We've got a logistics integrator who wants to park urgent cargo in orbit and drop it on call at one customer's site. So: a pilotless cargo spacecraft that waits up to five years, brakes itself out of orbit (90 m/s, with full cargo) and sets down on open ground, no runway. People walk up to it without protective suits, so nothing toxic on board. It should reach sites 1,000 km to either side of its track. They'll buy 12 a year.

Payload is 225 kg, in six cases of 250 x 200 x 220 mm high. The integrator loads them late, into a finished vehicle. Ready for launch it has to fit in 3.2 m long, 1.35 m wide and 1.0 m high, and weigh under 400 kg empty. The launcher gives 6 g along its length and 2 g sideways. Its adapter bolts on with M12, and they'll build it around whatever positions we pick. Coming home, the cargo shouldn't see more than 6 g. Everything runs on 28 V, and the supply has to deliver 1,500 W on the way down. In orbit I want at least 500 W of solar power when new, because they plan to hang experiments on it later.

We build it ourselves. We're a metal and felt shop: we cut, form, machine and weld, but we don't lay up composites or fire ceramics, and at a dozen a year I won't buy a plant for either. Aim for 2 million dollars of hardware per vehicle. Please tell me early if something in here doesn't close.

**Design reasoning**

## What the brief turns into

I budget 300 kg empty. The first tally of pieces comes nearer 325 kg, so I take loads at 325 + 225 + 26 kg of propellant = 576 kg.

- Launch: 576 × 6 × 9.81 = 34 kN along the body.
- Cargo at launch: 225 × 6 × 9.81 = 13.2 kN.
- Canopy opening, set at 5 g: 225 × 5 × 9.81 = 11 kN on the cargo floor.
- Cross-range: a gliding entry reaches roughly 6,371 km × π²/48 × (L/D)², so 1,000 km needs a lift-to-drag ratio near 0.9.

## Four choices that set the layout

| Question | Chosen | Rejected, and why |
|---|---|---|
| Body | Lifting body, 1.2 m wide, with four flaps | A capsule has L/D near 0.3: about 120 km to the side |
| Orbit power | Module with folding wings, dropped before entry | 500 W needs about 1.8 m² of panel. That is the body's whole plan view, hatch included, and the cells would have to survive entry |
| Heat protection | Felt over a cold aluminium shell | Fired ceramic or carbon skins must be bought in, against the price aim |
| Landing | Drogue, then a steered 45 m² parafoil | A round canopy drifts off the site; wheels need a runway |

## Keeping the structure cold

The outside may get hot; the airframe may not. A closed aluminium carrier, 2 mm thick, is bonded to the frames under 40 mm of felt. Below, and all round toward the nose, the felt is ablator in seven segments, with 2 mm seams filled by felt. Above, blankets lie under a 1.5 mm titanium shell. The 40 mm is an estimate still to be tested.

The carrier is in two halves, joined by a strap inside each flank. Two screened vents let the body breathe. The hot side fairings stand on zirconia spacers.

## Carrying launch and cargo

Four seats on the base take the adapter's M12 bolts, outboard of the folded wings and above the module. Behind each, a 25 mm bar runs through two frames. With 2 g sideways a lower seat carries about 19 kN. At its tapped end the bar has 491 − 201 = 290 mm² left: 66 MPa. Webs pass that thrust into the skin.

Three trays with an M6 grid lie on two lower longerons. Twelve M6 screws share 13.2 kN, 1.1 kN each.

## Getting cargo past the parachute

Both want the roof. The canopy lies in a tub above the cargo, held by four screws beside the pack. The integrator draws the hatch latches through a ground socket, lifts the tub out with its lines still rigged, lowers the cases and slides them along the trays.

In flight four pin actuators free the hatch, and two springs tip its front edge into the airflow before the drogue fires.

## Moving things: need against supply

- **Flaps**, 320 N·m at 30°/s. A 100 mm horn makes that 3.2 kN with the flap closed, and 3.64 kN at 30°, where the lever is down to 88 mm. A 5 mm lead roller screw then needs 3,640 × 0.005 / 2π = 2.9 N·m, or about 0.7 N·m at the motor after 5:1 and losses. Output is 168 W; the motor gives 300 W. At the 640 N·m peak the horn's 15.8 mm pin sees up to 7,300 / (2 × 196) = 19 MPa in shear. Thirty degrees takes 50 mm of stroke; the nut stops at 53. Two tie rods return each drive's thrust to the hinges.
- **Winches**, 15 N·m. With the line at 31 mm radius that pulls 484 N. At 0.48 m/s output is about 230 W, from a 350 W motor.
- **Wing drives**, 10 N·m through 100:1. Turning a weightless 13 kg wing about its span needs well under 1 N·m. At launch hold-downs, not the drive, carry the folded stack.
- **Module separation.** Two 98 N springs below and two of 51 N above push at z = 406 mm, close to the module's estimated centre of mass.

## Braking without toxic propellant

A water-rich ADN monopropellant replaces hydrazine. With the module gone the body weighs about 520 kg: 2,050 × ln(520/494) = 105 m/s from 26 kg. Four 140 N engines stand round the centre of mass and are pulsed to trim it. Nitrogen at 20 bar feeds them and eight 10 N thrusters. The engines' gas is at 1,200 °C, and stainless steel 304 scales fast above about 900, so the chamber walls' heat must be worked out, and a nickel alloy taken if they pass that.

With the relief valve open at 24 bar, the titanium tanks see 2.4 MPa × 118 / 2 = 142 MPa in their 2 mm wall, against a yield near 275.

## Pieces, materials, processes

Twelve a year pays for forming tools on the hull, but not for casting or moulding tools. Most other pieces are cut, turned or milled.

| Pieces | Material | Process, and what it asks |
|---|---|---|
| Carriers, splices, hatch liner and sill | Aluminium 5052-H32 | Stretch-formed; smooth curves, edges trimmed after |
| Shell, hatch cover | Titanium grade 2 | Stretch-formed and trimmed |
| Fairings | Titanium grade 2 | Pressed and trimmed |
| Frames, bulkheads, trays, panel cores | Aluminium 6061-T6 | Laser-cut plate; flat, square edges |
| Longerons, struts, ties | Aluminium 6061-T6 | Sawn bar |
| Flaps, ribs, horns | Titanium grade 2 | Laser-cut, belly plates rolled, welded |
| Shield, blankets, flap hinge seal | Felt | Shaped over tools or laser-cut; who soaks and cures the ablator's resin is to be settled |
| Nose cap | Phenolic laminate | Turned |
| Tank domes | Titanium grade 2 | Spun in two stages |
| Engine parts | Stainless steel 304 | Turned or sawn tube, brazed and welded |
| Clevises; thruster blocks | Titanium grade 2; aluminium 6061-T6 | Milled |
| Yoke and panel faces | Aluminium 5052-H32 | Laser-cut sheet, 0.5 mm |

Bought: motors with gearboxes, roller screws, bearings, valves, gas bottles, batteries, sensors, solar cells, spring hinges, release nuts, parafoil and mortar.

## Wires and pipes

A cable trunk runs along each side of the cargo bay, through grommets in the frames. Each flap driver sits near its actuator. An umbilical that unplugs without force joins body and module. The wing leads pass through the drive's 12 mm bore, and between panels they twist along each fold's axis. Steel tubes join the two tanks on both their liquid and gas sides, so that they empty together.

## Building and reaching it again

Frames and bars are welded first. Actuators and tanks go in from behind and winches from the side; the harness follows, then the base is bolted on with its engines. The skins are bonded, and the shield and blankets follow. Battery and avionics share one plate that comes out through the hatch. Flaps, module and wings go on last. Reaching a tank means taking the base off.

## Check against the brief

| Target | Verdict |
|---|---|
| 225 kg | Load path sized; to be tested |
| Six cases, loaded late | Met: 3 × 250 by 2 × 200 mm on trays of 884 × 480 mm, 220 mm high with 238 mm of height under the winches, through a hatchway 328 mm wide |
| 3.2 × 1.35 × 1.0 m | Met: 2.83 × 1.20 × 0.89 m with wings folded |
| Under 400 kg empty | Budget 300, tally about 325; to be weighed |
| 90 m/s | 105 by calculation; engine to be tested |
| 1,000 km to either side | To be tested |
| Five years in orbit | To be tested |
| 6 g and 2 g at launch, M12 | M12 met; strength to be tested |
| 6 g on the cargo coming home | Canopy set for 5 g; entry and landing to be tested. Stopping within 40 mm of felt stays under 6 g only below about 2 m/s of sink; if the flare can't reach that, the belly needs a crushable layer |
| Open ground, no runway | To be tested; it lands on its shield, without gear |
| 28 V, 1,500 W | Power met: even at 24 V, nearly empty, the battery gives 120 A × 24 V = 2,880 W. Energy not shown: 0.9 × 35 Ah × 28 V = 882 Wh lasts 35 minutes at 1,500 W. The descent's length and the battery's ageing must be worked out, and a larger one fitted if it falls short |
| 500 W solar | Met at the panels: 2 × (3 × 80 + 73) = 626 W. Missed behind the chargers, which pass about 176 W |
| Nothing toxic | Met for the propellant, which needs no suits; fumes from the charred shield after landing to be tested |
| 2 million dollars | Not costed; felt, sheet metal and laser-cut plate serve it |

Trade-offs I accept, except where a change is named:

- Titanium skins stand less heat than fired ceramics would; how hot they get is to be worked out.
- A flap 700 K hotter than the base grows 1.3 mm between its hinges. A flap that binds can't steer, and the vehicle could come down on people, so the forks' slots are 13.8 mm wide round 12 mm bushes and leave it 1.8 mm; 13 mm slots would leave only 1 mm. The cost is 0.9 mm of play to either side when cold. How hot the flap gets there is to be tested, and the hinges must be tried hot before release. Near 700 °C grade 2 titanium is too weak for the belly stringers' 50 MPa, and bronze bushes creep loose, so such heat calls for thicker pads or hot-strength alloys.
- The chargers pass only 3 A a wing, about 176 W in all, so the module must get a second regulator, which takes the other 626 − 176 = 450 W, less its losses, straight from the wings to the experiments. Its mass and heat, and whether the wings' thin leads stand the full current, are to be worked out.
- The engines trim a centre of mass only within about 60 mm of their middle, so cases must be placed by weight.
- At full turn the wing struts pass the fairing by an estimated 7 mm, to be checked on the first vehicle.

The model that follows doesn't have the second regulator yet, and that holds up release.

design.py (build123d, millimetres) builds the pieces and their assembly, and ends with product, the parts list, where each made piece names the folder of its shop programs. Its other words: bodies: what moves as one, the first standing still; joins: how the copies of a body hold; joints: a tree, each at 0 in the pose drawn; stops: copies that meet at the end of a range; loops: pins that close a linkage; couples: gears, screws, belts and cables; springs: their two ends; cables: drawn only; order: each copy with the way it comes from, and how far; show: about six seconds of the product at work; stands: false if it is held, hung or bolted down; slings: cloth or cord fast to two bodies; bends: pressed aside as the other moves; carries: the load of its use; yearly: how many are made in a year; spec: the ratings, loads, sizes and flows of such a product; drives: what moves each axis; tools: tool points with their payload; balances: it walks, flies, swims or balances; tolerances: datums, sizes and fits that matter, by piece. Part 1 of 5:

FILE: design.py
"""An autonomous lifting-body cargo reentry vehicle, mated to its cruise module with the solar wings unfolded.
x points to the nose from the base of the body, y to port, z up."""

import functools
import math

from build123d import *


SIDES = (1, -1)  # port, starboard
BOND, SEAT = 0.1, 0.3  # the bond line between skins; the play of a bonded insert in its hole
SLIP = 0.04  # taken off a pilot
TIGHT, BEARING_FIT = 0.06, 0.01  # added to a bush; to a journal (k6)
WELD_PLAY = 0.4  # of a drawn bar or tube in a laser-cut hole
LEAD_IN, RELIEF = 0.5, 3.15  # a chamfer; the groove that a thread runs out in
CLEAR = {3: 3.4, 4: 4.5, 5: 5.5, 6: 6.6, 8: 9, 10: 11}  # clearance holes

# Mould line: x, half width, keel, widest line, crest, and how flat the flanks of the hump are
NOSE_X, NOSE_Z, NOSE_BASE, NOSE_R, NOSE_TIP_R = 2135, 415, 2020, 116, 85
HULL = [(0, 600, 76, 340, 773, 1), (300, 592, 82, 340, 827, 1), (600, 566, 89, 340, 862, 0.95), (900, 520, 102, 342, 866, 0.85),
        (1200, 452, 124, 350, 827, 0.7), (1500, 360, 164, 368, 734, 0.5), (1800, 238, 224, 395, 619, 0.2),
        (NOSE_BASE, NOSE_R, NOSE_Z - NOSE_R, NOSE_Z, NOSE_Z + NOSE_R, 0), (NOSE_X, 0, NOSE_Z, NOSE_Z, NOSE_Z, 0)]
FLANK, CROWN, BILGE = 0.85, 0.9, 0.12  # how far the section draws in at the flank, and fills out at the crown and the bilge
LOFT_STATIONS, LOFT_POINTS = range(-30, 2041, 90), 48

# Skins, as depths under the mould line
SHELL_T, FAIRING_T, LIP_T = 1.5, 2, 12
TILE_T, CARRIER_T, SPLICE_W = 40, 2, 40
CARRIER_DEPTH = TILE_T + BOND
FRAME_DEPTH = CARRIER_DEPTH + CARRIER_T + BOND
DOUBLER_DEPTH = FRAME_DEPTH + CARRIER_T + BOND  # under the splice straps and the sill
TILE_SEAMS, TILE_GAP, FILLER_RECESS = [*range(180, 1849, 278), NOSE_BASE], 2, 1
TILE_TOP, CLOSED_TILES = 525, (6, 7)
SHELL_AFT = [(0, 750), (145, 724), (145, 506), (310, 506), (454, 435), (1400, 432)]  # its edge from the side: the lip, the flap's recess, the step
SHELL_FORE, SHELL_CORNER = [(1400, 432), (1640, 461), (1790, 520), (1870, 566), (1925, 580)], 40
SEAM_DROP = 3  # the carrier's halves meet so far under the widest line
CARRIER_EDGE = [(x, z - SEAM_DROP) for x, z in [(TILE_SEAMS[0] + SEAT, HULL[0][3]), *[(row[0], row[3]) for row in HULL[2:7]], (NOSE_BASE - BOND, NOSE_Z)]]
FAIRING_EDGE = [(0, 204), (0, 452), (15, 452), (145, 503), (179, 503), (179, 153), (152, 153)]
WINDOW_AT, WINDOW_PLATE, WINDOW_PANE, WINDOW_AHEAD, WINDOW_T = (245, 463), (126, 46), (44, 28), 34, 2

# Hatch over the canopy and cargo bays
HATCH_X, HATCH_HALF, HATCH_R, HATCH_GAP = (285, 1205), (220, 178), 60, 3
OPENING_X, OPENING_HALF, OPENING_R, PLUG_GAP, SILL_IN, SILL_OUT, SILL_Z = (292, 1188), 170, 80, 2, 6, 22, 715  # through felt and carrier
HATCH_SEAL_W, HATCH_SEAL_H, HATCH_SEAL_SQUEEZE = 8, 8, 2.2
HATCH_Y, HATCH_BEAM, HATCH_LEG, HATCH_PIVOT, HATCH_OPEN, HATCH_AWAY = 80, 20, 22, (265, 830), 60, 400
LATCH_Z, LATCH_PIN, LATCH_STROKE, LATCH_REACH, TOE_GAP, TOE_L, TOE_H = 735, 8, 15, 36, 26, 14, 16
BRACKET_R, BRACKET_T, BRACKET_POCKET, BRACKET_BOLTS = 22, 14, 4, 24

# Airframe
AFT_X, AFT_T, FRAME_T = 170, 10, 8
TANK_FRAME_X, DRIVE_FRAME_X, BAY_FRAME_X, RISER_FRAME_X, LATCH_FRAME_X, FRONT_X, NOSE_RING_X = 380, 600, 900, 1120, 1200, 1560, NOSE_BASE - FRAME_T
TANK_FRAME_TOP, HAND_HOLE_AT, HAND_HOLE = 755, (315, 265), 90
BASE_T, RIM_DEPTH, FLANK_RIM_DEPTH = 10, 30, 12  # the felt on the base, and round the bulkhead's edge
SEAL_T, SEAL_DEPTH, SEAL_TOP = 25, 22, 151
LAUNCH_SEATS, STRUT_D, SEAT_AF, SEAT_H, SEAT_STUD, SEAT_STUD_L, SEAT_BOLT = [(474, 278), (195, 716)], 25, 32, 36, 16, 32, 12  # outboard of the folded wings, and above the module
LONGERON = (20, 30)
KEEL_BAR, DECK_BAR = (160, 280), (190, 650)  # y and z of the lower and the upper longerons
TRAY, TRAY_X, TRAY_GRID, TRAY_BOLT_PITCH = (280, 480, 8), (752, 1054, 1356), 50, 250
FLOOR_Z, DECK_Z, CARGO_TOP = KEEL_BAR[1] + LONGERON[1] / 2, DECK_BAR[1] + LONGERON[1] / 2, 600
CABLE_HOLE, GROMMET_WALL = 36, 3
TRUNK = {TANK_FRAME_X: (330, 255), DRIVE_FRAME_X: (400, 450), BAY_FRAME_X: (380, 430), LATCH_FRAME_X: (330, 420)}  # where the two cable trunks pass each frame
HARNESS_Z, LEADS_AT, PRESSURANT_AT, SMALL_HOLE = 575, (486, 392), (296, 372), 18
RISER_AT, RISER_THREAD, RISER_BORE, RISER_HEAD, RISER_HEAD_D, RISER_LEDGE_Z = (145, 655), 20, 11, 10, 44, 675
RISER_TIE_AT, REAR_TIE_AT, RISER_FRAME_FOOT, HATCHWAY_HALF, HATCHWAY_R = (110, 630), (141, 604), 480, OPENING_HALF - PLUG_GAP, 20
STRUT_WEB_LEAN = 45  # outboard from straight down, square to the skin
FAIRING_RIB_T, FAIRING_RIB_W, FAIRING_RIB_Z, FAIRING_BOLTS_Z = 3, 26, (170, 490), (200, 300, 460)
FAIRING_BOLT_DEPTH, FAIRING_SPACER_D = 20, 14
VENT_AT, VENT_D, VENT_THREAD, VENT_BORE, ALTIMETER_X, ALTIMETER_HOLE = (215, 360), 46, 36, 30, 1518, 72
PATCH, PATCH_LEAD_HOLE, CAVITY_D, CAVITY_WALL = (44, 44, 8), 9, 76, 2

# Flaps: X forward, Y along the hinge, Z into the body
HINGE_X, TRAILING_X, FLAP_TRAVEL = 128, -265, 30
BELLY_HINGE, BELLY_DIHEDRAL, YAW_HINGE, YAW_SLOPE = (229, 128), 10, (382, 579), 44
FLAP_T, PAD_T, BELLY_PAD_T, BELLY_R = 3, 15, 10, 1000
PLY_T, PLIES, HINGE_NOTCH_X, HINGE_NOTCH_Y = 15, 2, -24, (76, 162)  # behind each belly pad
BELLY_LIFT = PLIES * PLY_T
STRINGERS_X, STRINGER_T, STRINGER_HALF, STRINGER_H, STRINGER_END, HALF_LAP = (-40, -170, -300), 6, 215, 24, 6, 10
TRAILING = TRAILING_X - HINGE_X
BELLY_OUTLINE = [(24, -229), (18, 0), (24, 204), (-128, 308), (TRAILING, 192), (TRAILING, -229)]
YAW_OUTLINE = [(8, 120), (-113, 190), (TRAILING, 105)]
RIB_T, RIB_SPACING, RIB_FOOT, BELLY_FOOT, RIB_HIGH, RIB_END = 8, 100, 17, 22.5, 28, -380
HORN, LUG_R, TUBE_D, TUBE_WALL, TUBE_AT = 100, 14, 30, 3, (-70, 5)
PIN_D, BUSH_D, BUSH_L, FORK_W, FORK_GAP, CLIP_GROOVE = 16, 20, 12, 28, 13.8, 12  # a hot flap grows into the gap
HOT_RUN = 0.2  # taken off a hinge pin: in its titanium eyes it has play left 700 K above the cold
CLEVIS_REACH, CLEVIS_FOOT, CLEVIS_SPAN, CLEVIS_BOLTS = AFT_X - HINGE_X, 12, (20, 70), (34, 58)
DOWEL_D, DOWEL_L, DOWEL_IN, DOWEL_HOLE, DOWEL_PITCH = 3, 14, 6, 10, 20
ROD_HOLE, ACTUATOR_HOLE, BOOT_D, BOOT_PCD, BOOT_T, BOOT_RING_T = 84, 92, 110, 100, 1.5, 2
TIE_AT, TIE_D, TIE_TAP = (55, 60), 16, 22

# Flap actuator, along Z from the pin in the horn
ACTUATOR_L = DRIVE_FRAME_X - CLEVIS_REACH - HINGE_X
FORK_SLOT, FORK_L, ROD_D, ROD_END, LOCK_PIN, LOCK_PIN_Z, HOUSING_D = 27, 48, 20, 175, 3, 38, 40
SCREW_D, SCREW_LEAD, NUT_D, NUT_L, FLAP_RATIO = 12, 5, 26, 36, 5
ROD_RUN = 0.3  # taken off the push rod: in its cold guide it has play left 750 K above the cold
GUIDE_D, GUIDE_Z, GUIDE_L, NUT_STOP = 24, 84, 30, 122
THRUST_Z, THRUST_D, THRUST_W = 218, 32, 20
FLANGE_D, FLANGE_PCD, FLANGE_Z, ADAPTER_Z, SLEEVE_Z, GEARBOX_Z = 76, 66, 229, 236, 251, 254
SLEEVE_D, SLEEVE_BORE, SLEEVE_FLOOR, SLEEVE_END, LEAD_HOLE_Z = 58, 54, 398, 404, 386
MOTOR_D, MOTOR_L, BRAKE_L, RESOLVER_L, PILOT_D, GEARBOX_PCD = 52, 64, 20, 14, 27, 43
FLAP_GEARBOX_L, WINCH_GEARBOX_L, WINCH_RATIO = 42, 56, 25

# Parafoil winches and the canopy bay
WINCH_Y, WINCH_Z, WINCH_REACH, WINCH_LINE = 180, 575, 48, 1500
CHEEK_T, CHEEK_R, CHEEK_GAP, CHEEK_BOLTS, KEEPER_AT, KEEPER_L, KEEPER_HOLE = 14, 34, 50, 44, (37, 0), 65, (6.1, 8)
DRUM_D, DRUM_FLANGE, DRUM_W, JOURNAL_D, DRUM_SEAT, DRUM_SEAT_W = 60, 66, 40, 20, 32, 7
SHAFT_D, KEY_W, KEY_TOP, KEY_L = 12, 4, 7.8, 26
TUB_X, TUB_HALF, TUB_WALL, TUB_END, TUB_T, TUB_BEND, PACK_H = (520, 1096), 120, 45, (109, 60), 2, 3, 140
TUB_Z, TUB_EAR, TUB_EAR_HALF, TUB_RELIEF, TUB_BOLTS_Y, TUB_PLAY = DECK_Z - LONGERON[1], 36, 156, 4, 142, 3
TUB_BOLTS_X = [x + s * (TUB_BEND + TUB_T + TUB_EAR / 2) for x, s in zip(TUB_X, SIDES)]
TUB_LUG, FAIRLEAD_LUG = (30, 90, 15), (34, 76, 6)
WINCH_X, LINE_D = DRIVE_FRAME_X + FRAME_T + WINCH_REACH, 2
FAIRLEAD_AT, FAIRLEAD_D = (WINCH_X + (DRUM_D + LINE_D) / 2, WINCH_Y - CHEEK_T - CHEEK_GAP / 2), 16  # straight above the front of the drum, where the line leaves it
MORTAR_D, MORTAR_Z, MORTAR_L, MORTAR_BOLTS, MORTAR_LEAD_AT = 124, 665, 210, (60, 120), (0, 535)  # 2.5 l: the drogue takes 1.6 of them

# Propulsion. 2 x 11.4 l hold 26 kg of a water-rich ADN monopropellant (1200 C, 2050 m/s), which nitrogen feeds at 20 bar: 4 x 140 N and 100 m/s.
# The four engines stand round the centre of mass and are pulsed off in pairs, which trims it out anywhere within 60 of their middle without gas.
# The same nitrogen gives each thruster 10 N, for slews and for roll
ENGINE_Z, ENGINE_PITCH, ENGINE_PCD, ENGINE_FLANGE, ENGINE_HOLE = 430, 150, 60, 72, 42
MOUNT_T, MOUNT_H, BARRIER_D, BARRIER_WALL, BARRIER_L, BARRIER_HOLE, BARRIER_PILOT = 6, 14, 40, 0.8, 40, 10, 4
INJECTOR_Z, INJECTOR_T, INJECTOR_PILOT = MOUNT_H + BARRIER_L, 6, 3
CHAMBER_D, THROAT_D, EXIT_D, THROAT_Z, CHAMBER_L, CHAMBER_WALL, BED_END = 36, 12, 44, 56, 108, 2.5, 36
FEED_AT, FEED_D, FEED_BORE, PROBE_AT, PROBE_D, PROBE_L, TUBE_PLAY = (0, -7), 3, 2, (0, 11), 6, 92, 0.1
SHIELD_D, SHIELD_WALL, SHIELD_END = 50, 0.4, 150
TANK_Y, TANK_Z, TANK_R, TANK_SKIRT, TANK_WALL, TANK_BOSS = 142, 445, 118, 50, 2, 16
GIRTH_LIP, VANE_W, VANE_T, HEATER_W, HEATER_T, ISOLATOR_D, ISOLATOR_L = 4, 16, 1, 36, 1.5, 22, 44
PROPELLANT_FILL_AT, GAS_FILL_AT = (290, 285), (385, 290)
GIRTH_D, GIRTH_T, GIRTH_PCD, PORT_AF, PORT_L, PORT_SPIGOT = 276, 4, 260, 28, 24, 16
BOTTLE_AT, BOTTLE_D, BOTTLE_L, LINER_T, LINER_SQUEEZE = (430, 352), 120, 300, 5, 1.3
BLOCK_AT, BLOCK_W, BLOCK_H, BLOCK_HUB, BLOCK_APOTHEM, BLOCK_CANT, BLOCK_BOLTS = (526, 376), 40, 70, 85, 50, 25, 48
YAW_PORT_X, YAW_PORT_D, VALVE_D, VALVE_L, NOZZLE_L, GALLERY = 52, 24, 18, 34, 16, 4
GAS_THREAD, GAS_DEPTH, FEED_BAR = 10, 8, 20
HOOD_AT, HOOD_D, HOOD_T, HOOD_L, HOOD_SEAM, HOOD_WINDOW, CAP_T = (512, BLOCK_AT[1]), 130, 15, 153, 2, 20, 10  # felt round each thruster block; its seam in degrees

# Avionics
CASE, CASE_Z, CASE_FLOOR, CASE_POCKET, CASE_BOSS, CASE_BOLTS, CASE_MOUTH, CASE_CORNER, LID_T = (233, 103, 24), 495, 3, (207, 91), 7, (220, 80), 160, 5.5, 2
BOARD, BOARD_HOLES, BOARD_T, BOARD_R = (200, 85), (190, 75), 1.6, 4
BATTERY, BATTERY_Z, BATTERY_BOLTS = (260, 140, 150), 366, (220, 100)
RACK, RACK_Z, RACK_BOLTS, RACK_OPENING, RACK_OPENING_Z = (320, 252), 430, (296, 100), (272, 306), 443
SENSOR, SENSOR_AT, SENSOR_BOLTS = (60, 90, 40), (194, 390), 70
ANTENNA_Z, ALTIMETER_Z, CONTACTOR_AT, JUNCTION_AT = 628, 255, (194, 490), (330, 360)
SERVO, SERVO_AT = (56, 90, 28), [(70, 215), (300, 380), (60, 350)]  # drivers of the belly flaps, the yaw flaps and the winches
ARMING_AT, GROUND_AT, UMBILICAL_AT, STEM_D, STEM_THREAD, STEM_BORE, STEM_DOWEL = (0, 270), (0, 205), (0, 610), 38, 24, 14, 15.5
ARMING_D, ARMING_L, COLLAR_D = 30, 30, 70
PLUG_L, PLUG_GAP_X, PLUG_SPIGOT, PLUG_SPIGOT_L, PLUG_SCREW, SOCKET_L, SOCKET_FLAT, JAM_NUT = 22, 1.5, 20, 16, 8, 18, 10.8, (36, 12)

SOCKETS = {"Power": {"port contactor": (74, 2), "umbilical": (57, 12), "valves": (31, 14), "battery": (10, 6), "computer": (-12, 12), "ground": (-38, 8), "arming": (-57, 4), "starboard contactor": (-74, 2)},
           "Valve": {"port trunk": (63, 16), "port latch": (41, 4), "power": (19, 14), "computer": (-4, 6), "starboard latch": (-41, 4), "starboard trunk": (-63, 16)},
           "Computer": {"inertial": (70, 4), "port bus": (52, 4), "navigation": (30, 4), "valves": (10, 6), "power": (-14, 12), "altimeter": (-36, 4), "starboard bus": (-52, 4), "radio": (-70, 4)}}  # place along each board's upper edge, and poles
REGULATOR_BOARD, REGULATOR_BOLTS = (320, 85), (310, 75)
REGULATOR_SOCKETS = {"umbilical": (0, 31), "battery": (-22, -32), "radio": (22, -32), "attitude": (0, -32),  # upright on the board, X to starboard
                     **{f"{side} {name}": (-s * x, y) for side, s in (("port", 1), ("starboard", -1))
                        for name, x, y in (("array", 148, 20), ("wing", 144, -18), ("upper release", 62, 32), ("lower release", 50, -32), ("knife", 80, -32))}}
SOCKET_H, PEG_BACK, POLE_PITCH, PEG_INSET = 9, 4.6, 3, 2.15  # Micro-Fit 3.0

# Cruise module
MODULE_X, MODULE_HALF, MODULE_Z, MODULE_R = (-340, -25), 270, (238, 688), 30
DECK_T, BACK_T, WALL_T, COVER_T, COVER_LEG, COVER_BOLTS = 6, 4, 8, 2, 60, 120
MODULE_MID, MODULE_H = sum(MODULE_Z) / 2, MODULE_Z[1] - MODULE_Z[0]
MODULE_L = MODULE_X[1] - MODULE_X[0] - DECK_T - BACK_T
WALL_H, WALL_Y, WALL_BOLTS = MODULE_H - 2 * MODULE_R, MODULE_HALF - COVER_T, 170
POST_AF, POST_TIP, CONE_D, CONE_TIP_D, CONE_L, CUP_T, CUP_THREAD = 32, 25, 22, 12, 9, 12, 20
PUSH_SPRING_D, PUSH_SPRING_WIRE, PUSH_SPRING_COILS, PUSH_SPRING_FREE, PUSH_SPRING_L, SEPARATION = 32, 2.5, 4, 50, 24, 600
SPRING_PLAY = 0.8  # of an end coil on its seat
UPPER_SPRING_WIRE, UPPER_SPRING_COILS = 2.2, 4.5  # the upper pair is weaker, so that the four push through the module's centre of mass
CONE_HEX, CONE_THREAD, CONE_STUD, STUD_D, STUD_HEAD, STUD_TIP, STUD_STROKE = 8, 20, 14, 8, (16, 6), 30, 40
RETRACTOR_D, RETRACTOR_WIRE, RETRACTOR_COILS, RETRACTOR_FREE = 12.5, 1, 14, 72
POST_L = AFT_X - MODULE_X[1] - CUP_T
CUP_PLAY, MODULE_UNIT_AT = 1.5, (170, 450)  # the cups are set to their posts before the nuts are tightened
REGULATOR_Z, REGULATOR_PROPS, WHEELS, WHEELS_Z, STANDOFF_L = 545, [(0, 18), (0, -18), *[(76 * i, 22 * j) for i in SIDES for j in SIDES]], (150, 150, 110), 400, 10
MODULE_BATTERY, TORQUER, DECK_TORQUERS, WALL_TORQUER, KNIFE_LEAD_AT = (70, 96, 110), (24, 180, 24), [(0, 290, 90), (-105, 400, 0)], (-150, 530), (225, 590)

# Wings: X along the span, Y along the chord, Z out of the cells
WING_X, WING_LEAN, CHORD = -238, 17, 800
FIRST_FOLD, FOLD_PITCH, FOLD_GAP, PANELS, TIP_CLIP = 756, 374, 16, 4, 105
PANEL_W = FOLD_PITCH - FOLD_GAP
CORE_T, FACE_T, CORE_RIM = 12, 0.5, 12
WING_T = CORE_T + 2 * FACE_T
WING_Z = (CHORD * math.cos(math.radians(WING_LEAN)) + WING_T * math.sin(math.radians(WING_LEAN))) / 2
CELL, CELL_PITCH, CELL_CROP, CELL_T, CELL_GRID = (35, 92), (39, 99), 6, 0.4, (9, 8)
RING_PITCH, RING_D, RING_BORE, RING_SEAT, RING_FLARE, STACK = (216, 500), 42, 22, 28, 2, 20
FOLD_HINGE_Y, FOLD_HINGE_W, TANG, KNUCKLE_D, FOLD_STOP_Y = 308, 44, 16, 10, 250
BOOM_HALF, STRUT_W, BRACE_W, STRUT_ROOT, YOKE_BAR = 54, 16, 12, 460, 24
ROOT_X, ROOT_OFFSET, ROOT_LEAF, ROOT_LEAF_T, ROOT_BOLTS = 330, 22, 40, 8, (27, 76)
ARM_X, ARM_FOOT, ARM_FOOT_W, ARM_PCD = 272, 12, 50, 36
WING_DRIVE_D, WING_DRIVE_L, WING_DRIVE_PCD, WING_OUTPUT_D, WING_BORE, WING_RATIO = 80, 64, 68, 46, 12, 100
WING_RANGE, WING_OVERRUN, WING_STOP_R, WING_STOP_D, WING_STOP_L = (-WING_LEAN, 60), 3, 50, 8, 20

# Hold-downs, where the rings of a folded wing come to lie
FOLDED_X = WING_X - ROOT_OFFSET - (FIRST_FOLD - ROOT_X) + FOLD_PITCH / 2  # the middle of the stack
FOLDED_Y = ROOT_X + ROOT_OFFSET + STACK / 2  # its inner rings' faces
HOLD_T, HOLD_BAR, HOLD_FOOT_X, HOLD_FOOT_W, HOLD_LUG_W, HOLD_FILLET, HOLD_BOLTS_X = 10, 44, -332, 36, 28, 8, (-312, -280)
SPINE_Z, SPINE_W, BRACE_Z, BRACE_X, BRACE_BAR, BRACE_PAD, BRACE_BOLTS, BRACE_TAP = 340, 80, 315, (-365, -600), 20, (44, 30), 24, 20
HOLD_SEAT_D, HOLD_THREAD, HOLD_BORE, KNIFE_L, KNIFE_TAP, CORD_D, CORD_RECESS = 30, 20, 14, 45, 12, 3, (10, 5)


# Places


def at(origin, z_dir, x_dir=None):
    return Plane(origin, x_dir=x_dir, z_dir=z_dir).location


def fore(x, y=0, z=0):
    """On a frame, looking forward: X to port, Y up."""
    return at((x, y, z), (1, 0, 0), (0, 1, 0))


def aft(x, y=0, z=0):
    """On a frame, looking aft: X to starboard, Y up."""
    return at((x, y, z), (-1, 0, 0), (0, -1, 0))


def polar(r, angle):
    return r * math.cos(math.radians(angle)), r * math.sin(math.radians(angle))


def ring(pcd, count, start=0):
    return [polar(pcd / 2, start + 360 * k / count) for k in range(count)]


def corners(dx, dy, x=0, y=0):
    return [(x + i * dx / 2, y + j * dy / 2) for i in SIDES for j in SIDES]


def both(*points):
    return [(s * y, z) for y, z in points for s in SIDES]


def seen(places):
    """Where places fall on a frame."""
    return [(p.position.Y, p.position.Z) for p in places]


FLIP = Rot(180, 0, 0)
BELLY_FLAPS = [at((HINGE_X, s * BELLY_HINGE[0], BELLY_HINGE[1]), (0, *polar(1, 90 + s * BELLY_DIHEDRAL)), (1, 0, 0)) for s in SIDES]
YAW_FLAPS = [at((HINGE_X, s * YAW_HINGE[0], YAW_HINGE[1]), (0, *polar(1, -90 - s * YAW_SLOPE)), (1, 0, 0)) for s in SIDES]
FLAPS = BELLY_FLAPS + YAW_FLAPS
HINGES = [flap * Pos(0, s * RIB_SPACING, 0) for flap in FLAPS for s in SIDES]
HORNS = [flap * Pos(0, 0, HORN) for flap in FLAPS]
ACTUATORS = [horn * Rot(0, 90, 0) for horn in HORNS]
ANCHORS = [horn * Pos(ACTUATOR_L, 0, 0) * Rot(180 * (k > 1), 0, 0) for k, horn in enumerate(HORNS)]
TIES = seen(flap * Pos(0, s * TIE_AT[0], TIE_AT[1]) for flap in FLAPS for s in SIDES)
BOOTS = [actuator * Pos(0, 0, CLEVIS_REACH) for actuator in ACTUATORS]
RISER_EYES = [face(x, y, z) for face, x in ((aft, DRIVE_FRAME_X), (fore, RISER_FRAME_X + FRAME_T)) for y, z in both(RISER_AT)]  # both pairs stand under the open hatch
LATCHES = [place for y, z in both((HATCH_Y, LATCH_Z)) for place in (fore(LATCH_FRAME_X + FRAME_T, y, z), aft(TANK_FRAME_X, y, z))]
TOES = (TANK_FRAME_X + FRAME_T + TOE_GAP, LATCH_FRAME_X - TOE_GAP)
BRACKET_REACH = TOE_GAP + (TOE_L + HATCH_LEG) / 2
BRACKETS = [Pos(LATCH_FRAME_X - BRACKET_REACH, s * HATCH_Y, LATCH_Z - LATCH_PIN / 2 - TOE_H - PUSH_SPRING_L + BRACKET_POCKET - BRACKET_T) for s in SIDES]
BRACKET_FEET = [Pos(BRACKET_REACH, s * BRACKET_BOLTS / 2, BRACKET_T / 2) * Rot(0, 90, 0) for s in SIDES]
WINCHES = [at((WINCH_X, s * WINCH_Y, WINCH_Z), (0, s, 0), (-1, 0, 0)) for s in SIDES]
CHEEKS = [place for w in WINCHES for place in (w * FLIP, w * Pos(0, 0, -2 * CHEEK_T - CHEEK_GAP))]
TANKS = [aft(TANK_FRAME_X, s * TANK_Y, TANK_Z) for s in SIDES]
DOMES = [place for t in TANKS for place in (t * Pos(0, 0, GIRTH_T), t * FLIP)]
DOME_H = TANK_SKIRT + math.sqrt(TANK_R ** 2 - TANK_BOSS ** 2)
PORTS = [dome * Pos(0, 0, DOME_H + TANK_WALL) * Rot(0, 0, 180 * (k > 1) - 90) for k, dome in enumerate(DOMES)]
PORT_MOUTH = Pos(0, PORT_AF / 2, PORT_L / 2) * Rot(-90, 0, 0)
PORT_MOUTHS = [port * PORT_MOUTH for port in PORTS]
ENGINES = [aft(AFT_X, y, z) for y, z in corners(ENGINE_PITCH, ENGINE_PITCH, 0, ENGINE_Z)]
ENGINE_PORTS = [engine * Pos(*FEED_AT) * FLIP for engine in ENGINES]
PROBES = [engine * Pos(*PROBE_AT) * FLIP for engine in ENGINES]
FILL_PORTS = [aft(AFT_X, y, z) for y, z in both(PROPELLANT_FILL_AT, GAS_FILL_AT)]
STEM_AT = aft(AFT_X, *UMBILICAL_AT)
BLOCKS = [at((0, s * BLOCK_AT[0], BLOCK_AT[1]), (0, s, 0), (1, 0, 0)) for s in SIDES]
BLOCK_PORTS = [Pos(YAW_PORT_X, 0, BLOCK_W / 2), *[Pos(BLOCK_HUB, 0) * Rot(0, 0, a) * Pos(-BLOCK_APOTHEM, 0) * Rot(0, -90, 0) for a in (-BLOCK_CANT, 0, BLOCK_CANT)]]
THRUSTERS = [block * port for block in BLOCKS for port in BLOCK_PORTS]
POSTS = both(KEEL_BAR, DECK_BAR)
RACK_X, RACK_SCREWS = FRONT_X - FRAME_T, both(*[(RACK_BOLTS[0] / 2, RACK_Z + k * RACK_BOLTS[1]) for k in (-1, 0, 1)])
CASES = [fore(FRONT_X + k * CASE[2], 0, CASE_Z) for k in range(4)]
SENSORS = [*[aft(FRONT_X, y, z) for y, z in both(SENSOR_AT)], *[aft(FRONT_X, 0, z) * Rot(0, 0, 90) for z in (ANTENNA_Z, ALTIMETER_Z)]]
CONTACTORS = [aft(FRONT_X, y, z) for y, z in both(CONTACTOR_AT)]
JUNCTIONS = [fore(AFT_X + AFT_T, y, z) for y, z in both(JUNCTION_AT)]
SERVOS = [aft(DRIVE_FRAME_X, y, z) for y, z in both(*SERVO_AT)]
DECK_X = MODULE_X[1] - DECK_T
WALLS = [at((DECK_X - MODULE_L / 2, WALL_Y - WALL_T if s > 0 else -WALL_Y, MODULE_MID), (0, 1, 0), (1, 0, 0)) for s in SIDES]
WALL_SCREWS = [(s * (WALL_Y - WALL_T / 2), MODULE_MID + k * WALL_BOLTS) for s in SIDES for k in (-1, 0, 1)]
MODULE_CENTRE, COVER_ROW = DECK_X - MODULE_L / 2, MODULE_H / 2 - COVER_LEG + 12
COVER_SCREWS = [(k * COVER_BOLTS, s * COVER_ROW) for s in SIDES for k in (0, 1)]
HOLD_SCREWS = [(x - MODULE_CENTRE, s * COVER_ROW) for s in SIDES for x in HOLD_BOLTS_X]  # they hold the covers' aft ends too
COVER_HOLES = [(CLEAR[d], x, MODULE_H / 2 - z) for d, screws in ((4, COVER_SCREWS), (6, HOLD_SCREWS)) for x, z in screws if z > 0]
HOLD_POINTS, BRACE_SCREWS_X = corners(*RING_PITCH, FOLDED_X, WING_Z), [x + s * BRACE_BOLTS / 2 for x in BRACE_X for s in SIDES]
HOLD_SEATS = [at((x, s * (MODULE_HALF + HOLD_T), z), (0, s, 0)) for s in SIDES for x, z in HOLD_POINTS]
KNIVES = [seat * Pos(0, 0, -HOLD_T) * FLIP for seat in HOLD_SEATS]
WINGS = [at((WING_X, 0, WING_Z), (polar(1, WING_LEAN)[0], 0, polar(1, WING_LEAN)[1]), (0, s, 0)) for s in SIDES]
WING_DRIVES = [at((WING_X, s * (WALL_Y - WALL_T), WING_Z), (0, -s, 0), (1, 0, 0)) for s in SIDES]
WING_OUTPUTS = [wing * Pos(WALL_Y - WALL_T, 0, 0) * Rot(0, -90, 0) for wing in WINGS]
FOLDS = [wing * Pos(FIRST_FOLD + k * FOLD_PITCH, 0, 0) * Rot(180 * (k % 2), 0, 0) for wing in WINGS for k in range(PANELS)]
PANEL_PLACES = [wing * Pos(FIRST_FOLD + (k + 0.5) * FOLD_PITCH, 0, 0) for wing in WINGS for k in range(PANELS)]
TIP_PANELS = PANEL_PLACES[PANELS - 1::PANELS]
INNER_PANELS = [p for k, p in enumerate(PANEL_PLACES) if (k + 1) % PANELS]
CLEVISES = HINGES + ANCHORS
PINS = [eye * Rot(180 * (eye in HINGES[::2]), 0, 0) * Pos(0, -FORK_W / 2, 0) * Rot(-90, 0, 0) for eye in CLEVISES + HORNS]


def clevis_bolts(eyes, plate=0):
    return [eye * Pos(CLEVIS_REACH + plate, 0, z) * Rot(0, 90, 0) for eye in eyes for z in CLEVIS_BOLTS]


def unit_bolts(units, plate=0):
    return [unit * Pos(0, s * SENSOR_BOLTS / 2, -plate) * FLIP for unit in units for s in SIDES]


CHEEK_SCREWS = [(y, WINCH_Z + s * CHEEK_BOLTS / 2) for y, z in seen(c * Pos(0, 0, CHEEK_T / 2) for c in CHEEKS) for s in SIDES]
BLOCK_SCREWS = [(y, z + s * BLOCK_BOLTS / 2) for y, z in both(BLOCK_AT) for s in SIDES]
GIRTH_SCREWS = [tank * Pos(x, y, GIRTH_T) for tank in TANKS for x, y in ring(GIRTH_PCD, 6)]
BOOT_BOLTS = ring(BOOT_PCD, 4)
ENGINE_BOLTS = ring(ENGINE_PCD, 4, 45)
CLEVIS_DOWELS = [Pos(CLEVIS_REACH, s * DOWEL_PITCH / 2, sum(CLEVIS_BOLTS) / 2) * Rot(0, 90, 0) for s in SIDES]
DOWELS = [*[hinge * dowel for hinge in HINGES for dowel in CLEVIS_DOWELS], STEM_AT * Pos(0, STEM_DOWEL) * FLIP]


# The hull's surface

GUIDES = [Edge.make_spline([row[k:k + 3] for row in HULL[::-1]], parameters=[math.sqrt(NOSE_X - row[0]) for row in HULL[::-1]]).geom_adaptor() for k in (0, 3)]


def mould_line(x, turn):
    """The point of station x that lies turn degrees round from the keel."""
    (_, half, keel), (mid, crest, flat) = (guide.Value(math.sqrt(NOSE_X - x)).Coord() for guide in GUIDES)
    rise, out = polar(1, 180 - turn)
    if rise > 0:
        return Vector(x, half * out * (1 - flat * (FLANK * rise ** 2 - CROWN * rise ** 4)), mid + rise * (crest - mid))
    return Vector(x, half * out * (1 + flat * BILGE * rise ** 2), mid + rise * (mid - keel))


def outward(x, turn):
    return (mould_line(x, turn + 0.05) - mould_line(x, turn - 0.05)).cross(mould_line(x + 1, turn) - mould_line(x - 1, turn)).normalized()


def under(x, turn, depth):
    """The point of station x that lies depth under the mould line."""
    foot = x
    for _ in range(4):
        point = mould_line(foot, turn) - outward(foot, turn) * depth
        foot += x - point.X
    return Vector(x, point.Y, point.Z)


def solve(rising, value, low=0, high=180):
    for _ in range(24):
        low, high = (low, (low + high) / 2) if rising((low + high) / 2) > value else ((low + high) / 2, high)
    return low


@functools.cache
def station(x, depth, start=0):
    """The section at x, as a closed curve over the turn from start."""
    turns = [360 * k / LOFT_POINTS for k in range(LOFT_POINTS + 1)]
    return Edge.make_spline([under(x, start + turn, depth) for turn in turns[:-1]], periodic=True, parameters=turns)


@functools.cache
def hull(depth):
    """All that lies depth or more under the mould line."""
    return Solid.make_loft([Wire(station(x, depth)) for x in LOFT_STATIONS])


def frame_outline(x, thick, bands):
    """A chain of arcs round a frame; each band is a depth under the mould line, and the heights between which it holds."""
    def point(turn, depth):
        inner = min((Vector(station(face, depth).geom_adaptor().Value(turn)) for face in (x, x + thick)), key=lambda p: p.dot(Vector(0, *tuple(outward(x, turn))[1:])))
        return inner.Y, inner.Z

    with BuildSketch() as outline:
        with BuildLine():
            last = None
            for depth, low, high in bands:
                start = solve(lambda t: point(t, depth)[1], low) if low else 0
                end = solve(lambda t: point(t, depth)[1], high) if high else 180
                steps = 2 * math.ceil((end - start) / 5)
                points = [point(start + (end - start) * k / steps, depth) for k in range(steps + 1)]
                if last:
                    Line(last, points[0])
                for k in range(0, steps, 2):
                    ThreePointArc(*points[k:k + 3])
                last = points[-1]
            mirror(about=Plane.YZ)
        make_face()
    return outline.sketch


def inner_frame(x):
    """Notched for the splice straps and the sill. Paste adhesive fills the wedge between its square edge and the sloping skin, and is filleted on both faces."""
    low, high = (mould_line(x, 90).Z - SEAM_DROP + s * (SPLICE_W / 2 + 3) for s in (-1, 1))
    crown = [(FRAME_DEPTH, high, SILL_Z), (DOUBLER_DEPTH, SILL_Z, None)] if x < OPENING_X[1] + SILL_OUT else [(FRAME_DEPTH, high, None)]
    return frame_outline(x, FRAME_T, [(FRAME_DEPTH, None, low), (DOUBLER_DEPTH, low, high), *crown])


def opening_corners(grow):
    return [(x + i * grow, j * (OPENING_HALF + grow)) for x, i, j in zip((OPENING_X[0], OPENING_X[1], OPENING_X[1], OPENING_X[0]), (-1, 1, 1, -1), (-1, -1, 1, 1))]


def opening_outline(grow):
    with BuildSketch() as outline:
        Polygon(*opening_corners(grow), align=None)
        fillet(outline.vertices(), OPENING_R + grow)
    return outline.sketch


def hatch_corners(grow):
    (rear, front), (wide, narrow) = HATCH_X, HATCH_HALF
    return [(rear - grow, -wide - grow), (front + grow, -narrow - grow), (front + grow, narrow + grow), (rear - grow, wide + grow)]


def hatch_outline(grow):
    with BuildSketch() as outline:
        Polygon(*hatch_corners(grow), align=None)
        fillet(outline.vertices(), HATCH_R + grow)
    return outline.sketch


def nosed(radius, reach):
    """A round nose about the origin, square at its foot on X."""
    with BuildSketch() as outline:
        Circle(radius)
        Rectangle(reach, 2 * radius, align=(Align.MIN, Align.CENTER))
    return outline.sketch


def chamfered(profile):
    """A turned profile of (diameter, z) or (diameter, z, chamfer) as points (radius, z)."""
    points, path = [Vector(p[0] / 2, p[1]) for p in profile], []
    for k, corner in enumerate(points):
        ways = [(points[j % len(points)] - corner).normalized() for j in (k - 1, k + 1)]
        path += [corner + way * profile[k][2] for way in ways] if len(profile[k]) > 2 else [corner]
    return [(p.X, p.Y) for p in path]


def half_section(profile):
    with BuildSketch(Plane.XZ) as sketch:
        with BuildLine():
            Polyline(*chamfered(profile), close=True)
        make_face()
    return sketch.sketch


def discs(d, points):
    return [Face(Wire.make_circle(d / 2, Plane((*point, 0)))) for point in points]


def tangent(point, centre, radius, side):
    """Where a line from point touches the circle."""
    reach = Vector(*point) - Vector(*centre)
    way = polar(radius, math.degrees(math.atan2(reach.Y, reach.X) + side * math.acos(radius / reach.length)))
    return centre[0] + way[0], centre[1] + way[1]


BOTTOM = (Align.CENTER, Align.CENTER, Align.MIN)
TOP = (Align.CENTER, Align.CENTER, Align.MAX)


# Skins, from outside in: a hot cover that carries no load, 40 of felt, and the closed, cold carrier.


def make_upper_shell():
    with BuildPart() as shell:
        add(hull(-BOND - SHELL_T))
        with BuildSketch(Plane.XZ) as side:
            with BuildLine():
                Polyline(*SHELL_AFT)
                Spline(*SHELL_FORE, tangents=[(1, 0), (1, 0.1)])
                Polyline(SHELL_FORE[-1], (SHELL_FORE[-1][0], 900), (0, 900), SHELL_AFT[0])
            make_face()
            fillet([v for v in side.vertices() if (round(v.X), round(v.Y)) in SHELL_AFT[3:5]], SHELL_CORNER)
        extrude(amount=700, both=True, mode=Mode.INTERSECT)
        add(hull(-BOND), mode=Mode.SUBTRACT)
        extrude(Pos(0, 0, DECK_Z) * hatch_outline(HATCH_GAP), 300, mode=Mode.SUBTRACT)
    return shell.part


def make_hatch():
    with BuildPart() as hatch:
        extrude(Pos(0, 0, DECK_Z) * hatch_outline(0), 300)
        add(hull(-BOND - SHELL_T), mode=Mode.INTERSECT)
        add(hull(-BOND), mode=Mode.SUBTRACT)
    return hatch.part


def crown_layer(outline, depth, thick):
    with BuildPart() as layer:
        extrude(Pos(0, 0, DECK_Z) * outline, 300)
        add(hull(depth), mode=Mode.INTERSECT)
        add(hull(depth + thick), mode=Mode.SUBTRACT)
    return layer.part


def make_hatch_liner():
    return crown_layer(opening_outline(-PLUG_GAP), CARRIER_DEPTH, CARRIER_T)


def make_hatch_sill():
    return crown_layer(opening_outline(SILL_OUT) - opening_outline(-SILL_IN), FRAME_DEPTH, CARRIER_T)


def carrier_layer(outline, depth, both_sides=True):
    """A cold skin within an outline as seen from the side."""
    with BuildPart() as layer:
        with BuildSketch(Plane.XZ):
            Polygon(*outline, align=None)
        extrude(amount=700, dir=(0, 1, 0), both=both_sides)
        add(hull(depth), mode=Mode.INTERSECT)
        add(hull(depth + CARRIER_T), mode=Mode.SUBTRACT)
    return layer.part


def make_carrier():
    with BuildPart() as carrier:
        add(carrier_layer([(CARRIER_EDGE[0][0], 0), (CARRIER_EDGE[-1][0], 0), *CARRIER_EDGE[::-1]], CARRIER_DEPTH))
        extrude(discs(ALTIMETER_HOLE, [(ALTIMETER_X, 0)]), ALTIMETER_Z, mode=Mode.SUBTRACT)  # the radar looks down here
    return carrier.part


def make_upper_carrier():
    with BuildPart() as carrier:
        add(carrier_layer([*[(x, z + 2 * SEAT) for x, z in CARRIER_EDGE], (CARRIER_EDGE[-1][0], 900), (CARRIER_EDGE[0][0], 900)], CARRIER_DEPTH))
        extrude(Pos(0, 0, DECK_Z) * opening_outline(0), 300, mode=Mode.SUBTRACT)
        with Locations(*FLANK_PATCHES):  # for the antennas' cups
            Cylinder((CAVITY_D + SEAT) / 2, 20, mode=Mode.SUBTRACT)
    return carrier.part


SPLICE_LINE = [(TILE_SEAMS[0] + 15, CARRIER_EDGE[0][1]), *CARRIER_EDGE[1:-1], (NOSE_BASE - 40, NOSE_Z - 2 * SEAM_DROP)]


def make_port_splice():
    return carrier_layer([(x, z + s * SPLICE_W / 2) for s in (-1, 1) for x, z in SPLICE_LINE[::-s]], FRAME_DEPTH, False)


def make_starboard_splice():
    return mirror(make_port_splice(), Plane.XZ)


def make_port_fairing():
    with BuildPart() as fairing:
        with BuildSketch(Plane.XZ):
            Polygon(*FAIRING_EDGE[::-1], align=None)
            with Locations((YAW_PORT_X, BLOCK_AT[1])):
                Circle(YAW_PORT_D / 2, mode=Mode.SUBTRACT)
        extrude(amount=700, dir=(0, 1, 0))
        add(hull(0), mode=Mode.INTERSECT)
        add(hull(FAIRING_T), mode=Mode.SUBTRACT)
    return fairing.part


def make_starboard_fairing():
    return mirror(make_port_fairing(), Plane.XZ)


FAIRING_BOLTS = [tuple(under(AFT_X, solve(lambda t: under(AFT_X, t, depth).Z, z), depth))[1:] for z in FAIRING_BOLTS_Z for depth in [FAIRING_BOLT_DEPTH]]
FAIRING_RIB_X = AFT_X - BASE_T - FAIRING_RIB_T  # ceramic spacers hold the hot rib off the bulkhead


def make_fairing_rib():
    x, (low, high) = FAIRING_RIB_X, FAIRING_RIB_Z
    with BuildPart() as rib:
        with BuildSketch():
            add(frame_outline(x, FAIRING_RIB_T, [(FAIRING_T + BOND, None, None)]))
            add(frame_outline(x, FAIRING_RIB_T, [(FAIRING_T + FAIRING_RIB_W, None, None)]), mode=Mode.SUBTRACT)
            with Locations((0, low)):
                Rectangle(700, high - low, align=Align.MIN, mode=Mode.INTERSECT)
            add(discs(CLEAR[6], FAIRING_BOLTS) + discs(HOOD_D + 1, [HOOD_AT]), mode=Mode.SUBTRACT)
        extrude(amount=FAIRING_RIB_T)
    return rib.part


def felt_layer(thick, x0, x1, z0, z1=900, y0=-700, y1=700):
    with BuildPart() as layer:
        with Locations((x0, y0, z0)):
            Box(x1 - x0, y1 - y0, z1 - z0, align=Align.MIN)
        add(hull(0), mode=Mode.INTERSECT)
        add(hull(thick), mode=Mode.SUBTRACT)
    return layer.part


def make_shield_segment(row):
    """Rows A and E, through which the antennas and the radar look, are silica felt and silicone, which let radio pass; the others are carbon felt and phenolic."""
    rear, front = TILE_SEAMS[row - 1] + TILE_GAP / 2 * (row > 1), TILE_SEAMS[row] - TILE_GAP / 2 * (row < len(TILE_SEAMS) - 1)
    return felt_layer(TILE_T, rear, front, 0, 900 if row in CLOSED_TILES else TILE_TOP)


def make_seam_filler(row):
    """Ceramic felt that fills the seam ahead of that row to 1 short of either face, and is bonded to both segments."""
    x = TILE_SEAMS[row] - TILE_GAP / 2
    with BuildPart() as filler:
        with BuildSketch():
            add(frame_outline(x, TILE_GAP, [(FILLER_RECESS, None, None)]))
            add(frame_outline(x, TILE_GAP, [(TILE_T - FILLER_RECESS, None, None)]), mode=Mode.SUBTRACT)
            if row + 1 not in CLOSED_TILES:
                Rectangle(1400, 2 * TILE_TOP, mode=Mode.INTERSECT)
        extrude(amount=TILE_GAP)
    return filler.part


# Silica felt under the shell and the hatch's cover
BLANKET_X = (TILE_SEAMS[0], TILE_SEAMS[CLOSED_TILES[0] - 1] - TILE_GAP / 2)


def make_port_blanket():
    return felt_layer(TILE_T, *BLANKET_X, TILE_TOP, y0=OPENING_HALF)


def make_starboard_blanket():
    return mirror(make_port_blanket(), Plane.XZ)


def crown_felt(x0, x1, half=OPENING_HALF):
    return felt_layer(TILE_T, x0, x1, TILE_TOP, y0=-half, y1=half)


def make_rear_blanket():
    return crown_felt(BLANKET_X[0], OPENING_X[0])


def make_front_blanket():
    return crown_felt(OPENING_X[1], BLANKET_X[1])


def make_hatch_blanket():
    return crown_felt(OPENING_X[0] + PLUG_GAP, OPENING_X[1] - PLUG_GAP, OPENING_HALF - PLUG_GAP)


def make_lip_lining():
    return felt_layer(LIP_T, 0, AFT_X - BASE_T, SHELL_AFT[0][1])


NOSE_L = NOSE_X - NOSE_BASE
NOSE_SPIGOT, NOSE_SPIGOT_L, NOSE_BOLTS, NOSE_TAP, NOSE_RING_BEVEL = 80, 20, ring(106, 4, 45), 22, 30
NOSE_BACK = [(0, -NOSE_SPIGOT_L), (NOSE_SPIGOT, -NOSE_SPIGOT_L, 1), (NOSE_SPIGOT, 0), (2 * NOSE_R, 0)]
NOSE_BLEND = tangent((NOSE_R, 0), (0, NOSE_L - NOSE_TIP_R), NOSE_TIP_R, 1)


def make_nose_cap():
    with BuildPart() as cap:
        with BuildSketch(Plane.XZ):
            with BuildLine():
                Polyline((0, NOSE_L), *chamfered(NOSE_BACK), NOSE_BLEND)
                RadiusArc(NOSE_BLEND, (0, NOSE_L), -NOSE_TIP_R)
            make_face()
        revolve(axis=Axis.Z)
        extrude(discs(6, NOSE_BOLTS), NOSE_TAP, mode=Mode.SUBTRACT)
    return cap.part


def nose_ring_outline(height=0):
    """So far ahead of the ring's aft face; the ring is as large as lets its bevelled edge lie inside the carrier."""
    def point(turn):
        aft_edge, fore_edge = (Vector(station(x, FRAME_DEPTH).geom_adaptor().Value(turn)) for x in (NOSE_RING_X, NOSE_BASE))
        slope = Vector(0, *tuple(outward(NOSE_BASE, turn))[1:]).normalized() * math.tan(math.radians(NOSE_RING_BEVEL))
        inner = min(aft_edge, fore_edge + slope * FRAME_T, key=slope.dot) - slope * height
        return inner.Y, inner.Z

    with BuildSketch() as outline:
        with BuildLine():
            for turn in range(0, 180, 10):
                ThreePointArc(point(turn), point(turn + 5), point(turn + 10))
            mirror(about=Plane.YZ)
        make_face()
    return outline.sketch

def make_nose_ring():
    with BuildPart() as plate:
        loft([Pos(Z=height) * nose_ring_outline(height) for height in (0, FRAME_T)], ruled=True)
        extrude(discs(NOSE_SPIGOT + SEAT, [(0, NOSE_Z)]) + discs(CLEAR[6], [(y, NOSE_Z + z) for y, z in NOSE_BOLTS]), FRAME_T, mode=Mode.SUBTRACT)
    return plate.part


# The base's felts are ceramic fibre
FLANK_Z = (SEAL_TOP + 1, SHELL_AFT[2][1])  # between these heights the fairings lie under the mould line


def base_outline(x, belly, flank, crown):
    """Each of these is a depth under the mould line."""
    return frame_outline(x, BASE_T, [(belly, None, FLANK_Z[0]), (flank, FLANK_Z[0], FLANK_Z[1]), (crown, FLANK_Z[1], None)])


def bulkhead_outline(grow=0):
    low, high = FAIRING_RIB_Z
    return frame_outline(AFT_X, AFT_T, [(RIM_DEPTH - grow, None, low - grow), (FLANK_RIM_DEPTH - grow, low - grow, high + grow), (RIM_DEPTH - grow, high + grow, None)])


def make_hinge_seal():
    """The belly flaps' leading edges press into it all through their travel."""
    x = AFT_X - SEAL_T
    with BuildPart() as seal:
        with BuildSketch():
            add(frame_outline(x, SEAL_T, [(BOND, None, None)]))
            Rectangle(1400, 2 * SEAL_TOP, mode=Mode.INTERSECT)
            add(frame_outline(AFT_X - BASE_T, BASE_T, [(SEAL_DEPTH - BOND, None, None)]), mode=Mode.SUBTRACT)
        extrude(amount=SEAL_T)
    return seal.part


def make_rim_felt():
    with BuildPart() as rim:
        with BuildSketch():
            add(base_outline(AFT_X, BOND, FAIRING_T + BOND, BOND))
            add(bulkhead_outline(BOND), mode=Mode.SUBTRACT)
        extrude(amount=AFT_T)
    return rim.part


def make_base_blanket():
    """It covers the bulkhead's aft face, and is cut to fit round all that stands on it."""
    foot = (CLEVIS_SPAN[0] - 14, CLEVIS_SPAN[1] + 1)
    with BuildPart() as blanket:
        with BuildSketch():
            add(base_outline(AFT_X - BASE_T, SEAL_DEPTH, FAIRING_T + BOND, BOND))
            for hinge in HINGES:
                corners_at = seen(hinge * Pos(0, s * (FORK_W / 2 + 1), z) for s, z in ((1, foot[0]), (1, foot[1]), (-1, foot[1]), (-1, foot[0])))
                add(Face(Wire.make_polygon(corners_at)), mode=Mode.SUBTRACT)
            with Locations(*both(BLOCK_AT)):
                Rectangle(BLOCK_W + 2, BLOCK_H + 2, mode=Mode.SUBTRACT)
            for d, places in ((BOOT_D, seen(HORNS)), (13, TIES), (POST_AF + 5, POSTS), (SEAT_AF + 5, both(*LAUNCH_SEATS)), (ENGINE_FLANGE, seen(ENGINES)), (STEM_D, [UMBILICAL_AT]),
                              (ARMING_D, [ARMING_AT, GROUND_AT]), (VENT_D, both(VENT_AT)), (SMALL_HOLE + 3, both(LEADS_AT)), (18, seen(FILL_PORTS)), (7, seen(unit_bolts(JUNCTIONS))), (FAIRING_SPACER_D, both(*FAIRING_BOLTS))):
                add(discs(d + 1, places), mode=Mode.SUBTRACT)
        extrude(amount=BASE_T)
    return blanket.part


def make_window_plate():
    with BuildPart() as plate:
        with BuildSketch():
            RectangleRounded(*WINDOW_PLATE, 3)
            with Locations((WINDOW_AHEAD, 0)):
                RectangleRounded(WINDOW_PANE[0] + SEAT, WINDOW_PANE[1] + SEAT, 2, mode=Mode.SUBTRACT)
        extrude(amount=WINDOW_T)
    return plate.part


def make_window_pane():
    with BuildPart() as pane:
        with BuildSketch(), Locations((WINDOW_AHEAD, 0)):
            RectangleRounded(*WINDOW_PANE, 2)
        extrude(amount=WINDOW_T)
    return pane.part


WINDOW_TURN = solve(lambda t: mould_line(WINDOW_AT[0], t).Z, WINDOW_AT[1])
WINDOWS = [at(under(WINDOW_AT[0], s * WINDOW_TURN, 0), n := outward(WINDOW_AT[0], s * WINDOW_TURN), (n.Y * s, -n.X * s, 0)) for s in SIDES]
PATCH_X, PATCH_DEPTH = WINDOW_AT[0] + WINDOW_AHEAD, CARRIER_DEPTH + CARRIER_T
FLANK_PATCHES = [at(mould_line(PATCH_X, s * WINDOW_TURN) - (n := outward(PATCH_X, s * WINDOW_TURN)) * PATCH_DEPTH, -n, (n.Y * s, -n.X * s, 0)) for s in SIDES]
CAVITY_L = PATCH[2] + CAVITY_WALL
CAVITY = [(CAVITY_D - 2 * CAVITY_WALL, 0), (CAVITY_D, 0), (CAVITY_D, CAVITY_L, LEAD_IN), (PATCH_LEAD_HOLE, CAVITY_L), (PATCH_LEAD_HOLE, PATCH[2]), (CAVITY_D - 2 * CAVITY_WALL, PATCH[2])]


def make_antenna_cup():
    """The patch's ground plane. It is bonded into the carrier with a fillet of paste, and holds the patch's face level with the skin: only silica lies before it."""
    with BuildPart() as cup:
        revolve(half_section(CAVITY), Axis.Z)
    return cup.part


# Airframe


def bar_windows(*bars):
    return [Pos(y, z) * Face.make_rect(LONGERON[0] + WELD_PLAY, LONGERON[1] + WELD_PLAY) for y, z in both(*bars)]


def riser_cuts():
    """The hole of each riser's eye, and the way up from it to the hatch."""
    with BuildSketch() as cuts:
        with Locations((0, RISER_LEDGE_Z)):
            RectangleRounded(2 * HATCHWAY_HALF, 300, HATCHWAY_R, align=(Align.CENTER, Align.MIN))
        add(discs(RISER_THREAD + SEAT, both(RISER_AT)))
    return cuts.sketch


def make_aft_bulkhead():
    with BuildPart() as plate:
        with BuildSketch():
            add(bulkhead_outline())
            add(discs(ROD_HOLE, seen(HORNS)) + discs(4, seen(boot * Pos(x, y) for boot in BOOTS for x, y in BOOT_BOLTS)), mode=Mode.SUBTRACT)  # an actuator comes out through its hole
            add(discs(CLEAR[8], seen(clevis_bolts(HINGES)) + TIES), mode=Mode.SUBTRACT)
            add(discs(CLEAR[10], POSTS) + discs(6, both(*FAIRING_BOLTS)), mode=Mode.SUBTRACT)
            add(discs(ENGINE_HOLE, seen(ENGINES)) + discs(5, seen(engine * Pos(x, y) for engine in ENGINES for x, y in ENGINE_BOLTS)) + discs(GAS_THREAD, seen(FILL_PORTS)), mode=Mode.SUBTRACT)
            add(discs(DOWEL_D, seen(DOWELS)) + discs(SEAT_STUD + SEAT, both(*LAUNCH_SEATS)), mode=Mode.SUBTRACT)
            add(discs(CLEAR[6], BLOCK_SCREWS) + discs(22, both(BLOCK_AT)), mode=Mode.SUBTRACT)  # the thruster blocks and their gas inlets
            add(discs(SMALL_HOLE, both(LEADS_AT)) + discs(CLEAR[4], seen(unit_bolts(JUNCTIONS))), mode=Mode.SUBTRACT)  # leads of the thruster valves
            add(discs(STEM_THREAD + SEAT, [UMBILICAL_AT]) + discs(20, [ARMING_AT, GROUND_AT]) + discs(VENT_THREAD, both(VENT_AT)), mode=Mode.SUBTRACT)
        extrude(amount=AFT_T)
    return plate.part


def make_tank_frame():
    with BuildPart() as plate:
        with BuildSketch():
            add(inner_frame(TANK_FRAME_X))
            with Locations((0, TANK_FRAME_TOP)):
                Rectangle(600, 200, align=(Align.CENTER, Align.MIN), mode=Mode.SUBTRACT)  # clear of the hatch
            add(bar_windows(KEEL_BAR, DECK_BAR, REAR_TIE_AT), mode=Mode.SUBTRACT)
            add(discs(2 * TANK_R + 10, seen(TANKS)) + discs(5, seen(GIRTH_SCREWS)), mode=Mode.SUBTRACT)
            add(discs(ACTUATOR_HOLE, seen(HORNS)) + discs(BOTTLE_D + 2 * LINER_T, both(BOTTLE_AT)), mode=Mode.SUBTRACT)
            add(discs(16, both((HATCH_Y, LATCH_Z))) + discs(CLEAR[6], corners(*MORTAR_BOLTS, 0, MORTAR_Z)) + discs(TIE_D + 4, TIES), mode=Mode.SUBTRACT)
            add(discs(CABLE_HOLE, both(TRUNK[TANK_FRAME_X])) + discs(SMALL_HOLE, [*both(PRESSURANT_AT), MORTAR_LEAD_AT]), mode=Mode.SUBTRACT)
            with Locations((0, 225)):
                SlotOverall(240, 110, mode=Mode.SUBTRACT)
            add(discs(STRUT_D + WELD_PLAY, both(*LAUNCH_SEATS)), mode=Mode.SUBTRACT)
        extrude(amount=FRAME_T)
    return plate.part


def make_drive_frame():
    with BuildPart() as plate:
        with BuildSketch():
            add(inner_frame(DRIVE_FRAME_X))
            with Locations((0, TUB_Z)):
                Rectangle(2 * (TUB_HALF + TUB_PLAY), 300, align=(Align.CENTER, Align.MIN), mode=Mode.SUBTRACT)
            add(riser_cuts(), mode=Mode.SUBTRACT)
            add(bar_windows(KEEL_BAR, DECK_BAR, REAR_TIE_AT), mode=Mode.SUBTRACT)
            add(discs(CLEAR[8], seen(clevis_bolts(ANCHORS)) + TIES) + discs(CLEAR[5], CHEEK_SCREWS), mode=Mode.SUBTRACT)
            add(discs(17, both(BOTTLE_AT)) + discs(CLEAR[4], seen(unit_bolts(SERVOS))), mode=Mode.SUBTRACT)
            add(discs(CABLE_HOLE, both(TRUNK[DRIVE_FRAME_X])), mode=Mode.SUBTRACT)
            add(discs(130, both((TANK_Y, TANK_Z))) + discs(HAND_HOLE, both(HAND_HOLE_AT)), mode=Mode.SUBTRACT)  # to reach the drivers and the actuators' pins
            add(discs(STRUT_D + WELD_PLAY, both(*LAUNCH_SEATS)), mode=Mode.SUBTRACT)
        extrude(amount=FRAME_T)
    return plate.part


def make_bay_frame():
    with BuildPart() as plate:
        with BuildSketch():
            add(inner_frame(BAY_FRAME_X))
            with Locations((0, (FLOOR_Z + TRAY[2] + CARGO_TOP) / 2)):
                RectangleRounded(600, CARGO_TOP - FLOOR_Z - TRAY[2], 40, mode=Mode.SUBTRACT)
            with Locations((0, CARGO_TOP + 100)):
                Rectangle(2 * HATCHWAY_HALF, 400, mode=Mode.SUBTRACT)  # open to the hatch
            add(bar_windows(KEEL_BAR, DECK_BAR), mode=Mode.SUBTRACT)
            add(discs(CABLE_HOLE, both(TRUNK[BAY_FRAME_X])) + discs(80, both((370, 320), (240, 235))), mode=Mode.SUBTRACT)
            with Locations((0, 225)):
                SlotOverall(240, 90, mode=Mode.SUBTRACT)
        extrude(amount=FRAME_T)
    return plate.part


def cargo_window():
    with BuildSketch() as window, Locations((0, (FLOOR_Z + TRAY[2] + CARGO_TOP) / 2)):
        RectangleRounded(540, CARGO_TOP - FLOOR_Z - TRAY[2], 60)
    return window.sketch


def make_riser_frame():
    """An arch over the cargo, which carries the front risers."""
    with BuildPart() as plate:
        with BuildSketch():
            add(inner_frame(RISER_FRAME_X))
            Rectangle(1400, 2 * RISER_FRAME_FOOT, mode=Mode.SUBTRACT)
            for cut in (cargo_window(), riser_cuts(), bar_windows(DECK_BAR, RISER_TIE_AT)):
                add(cut, mode=Mode.SUBTRACT)
        extrude(amount=FRAME_T)
    return plate.part


RISER_TIE_L, REAR_TIE_L = LATCH_FRAME_X + FRAME_T - RISER_FRAME_X, DRIVE_FRAME_X + FRAME_T - TANK_FRAME_X
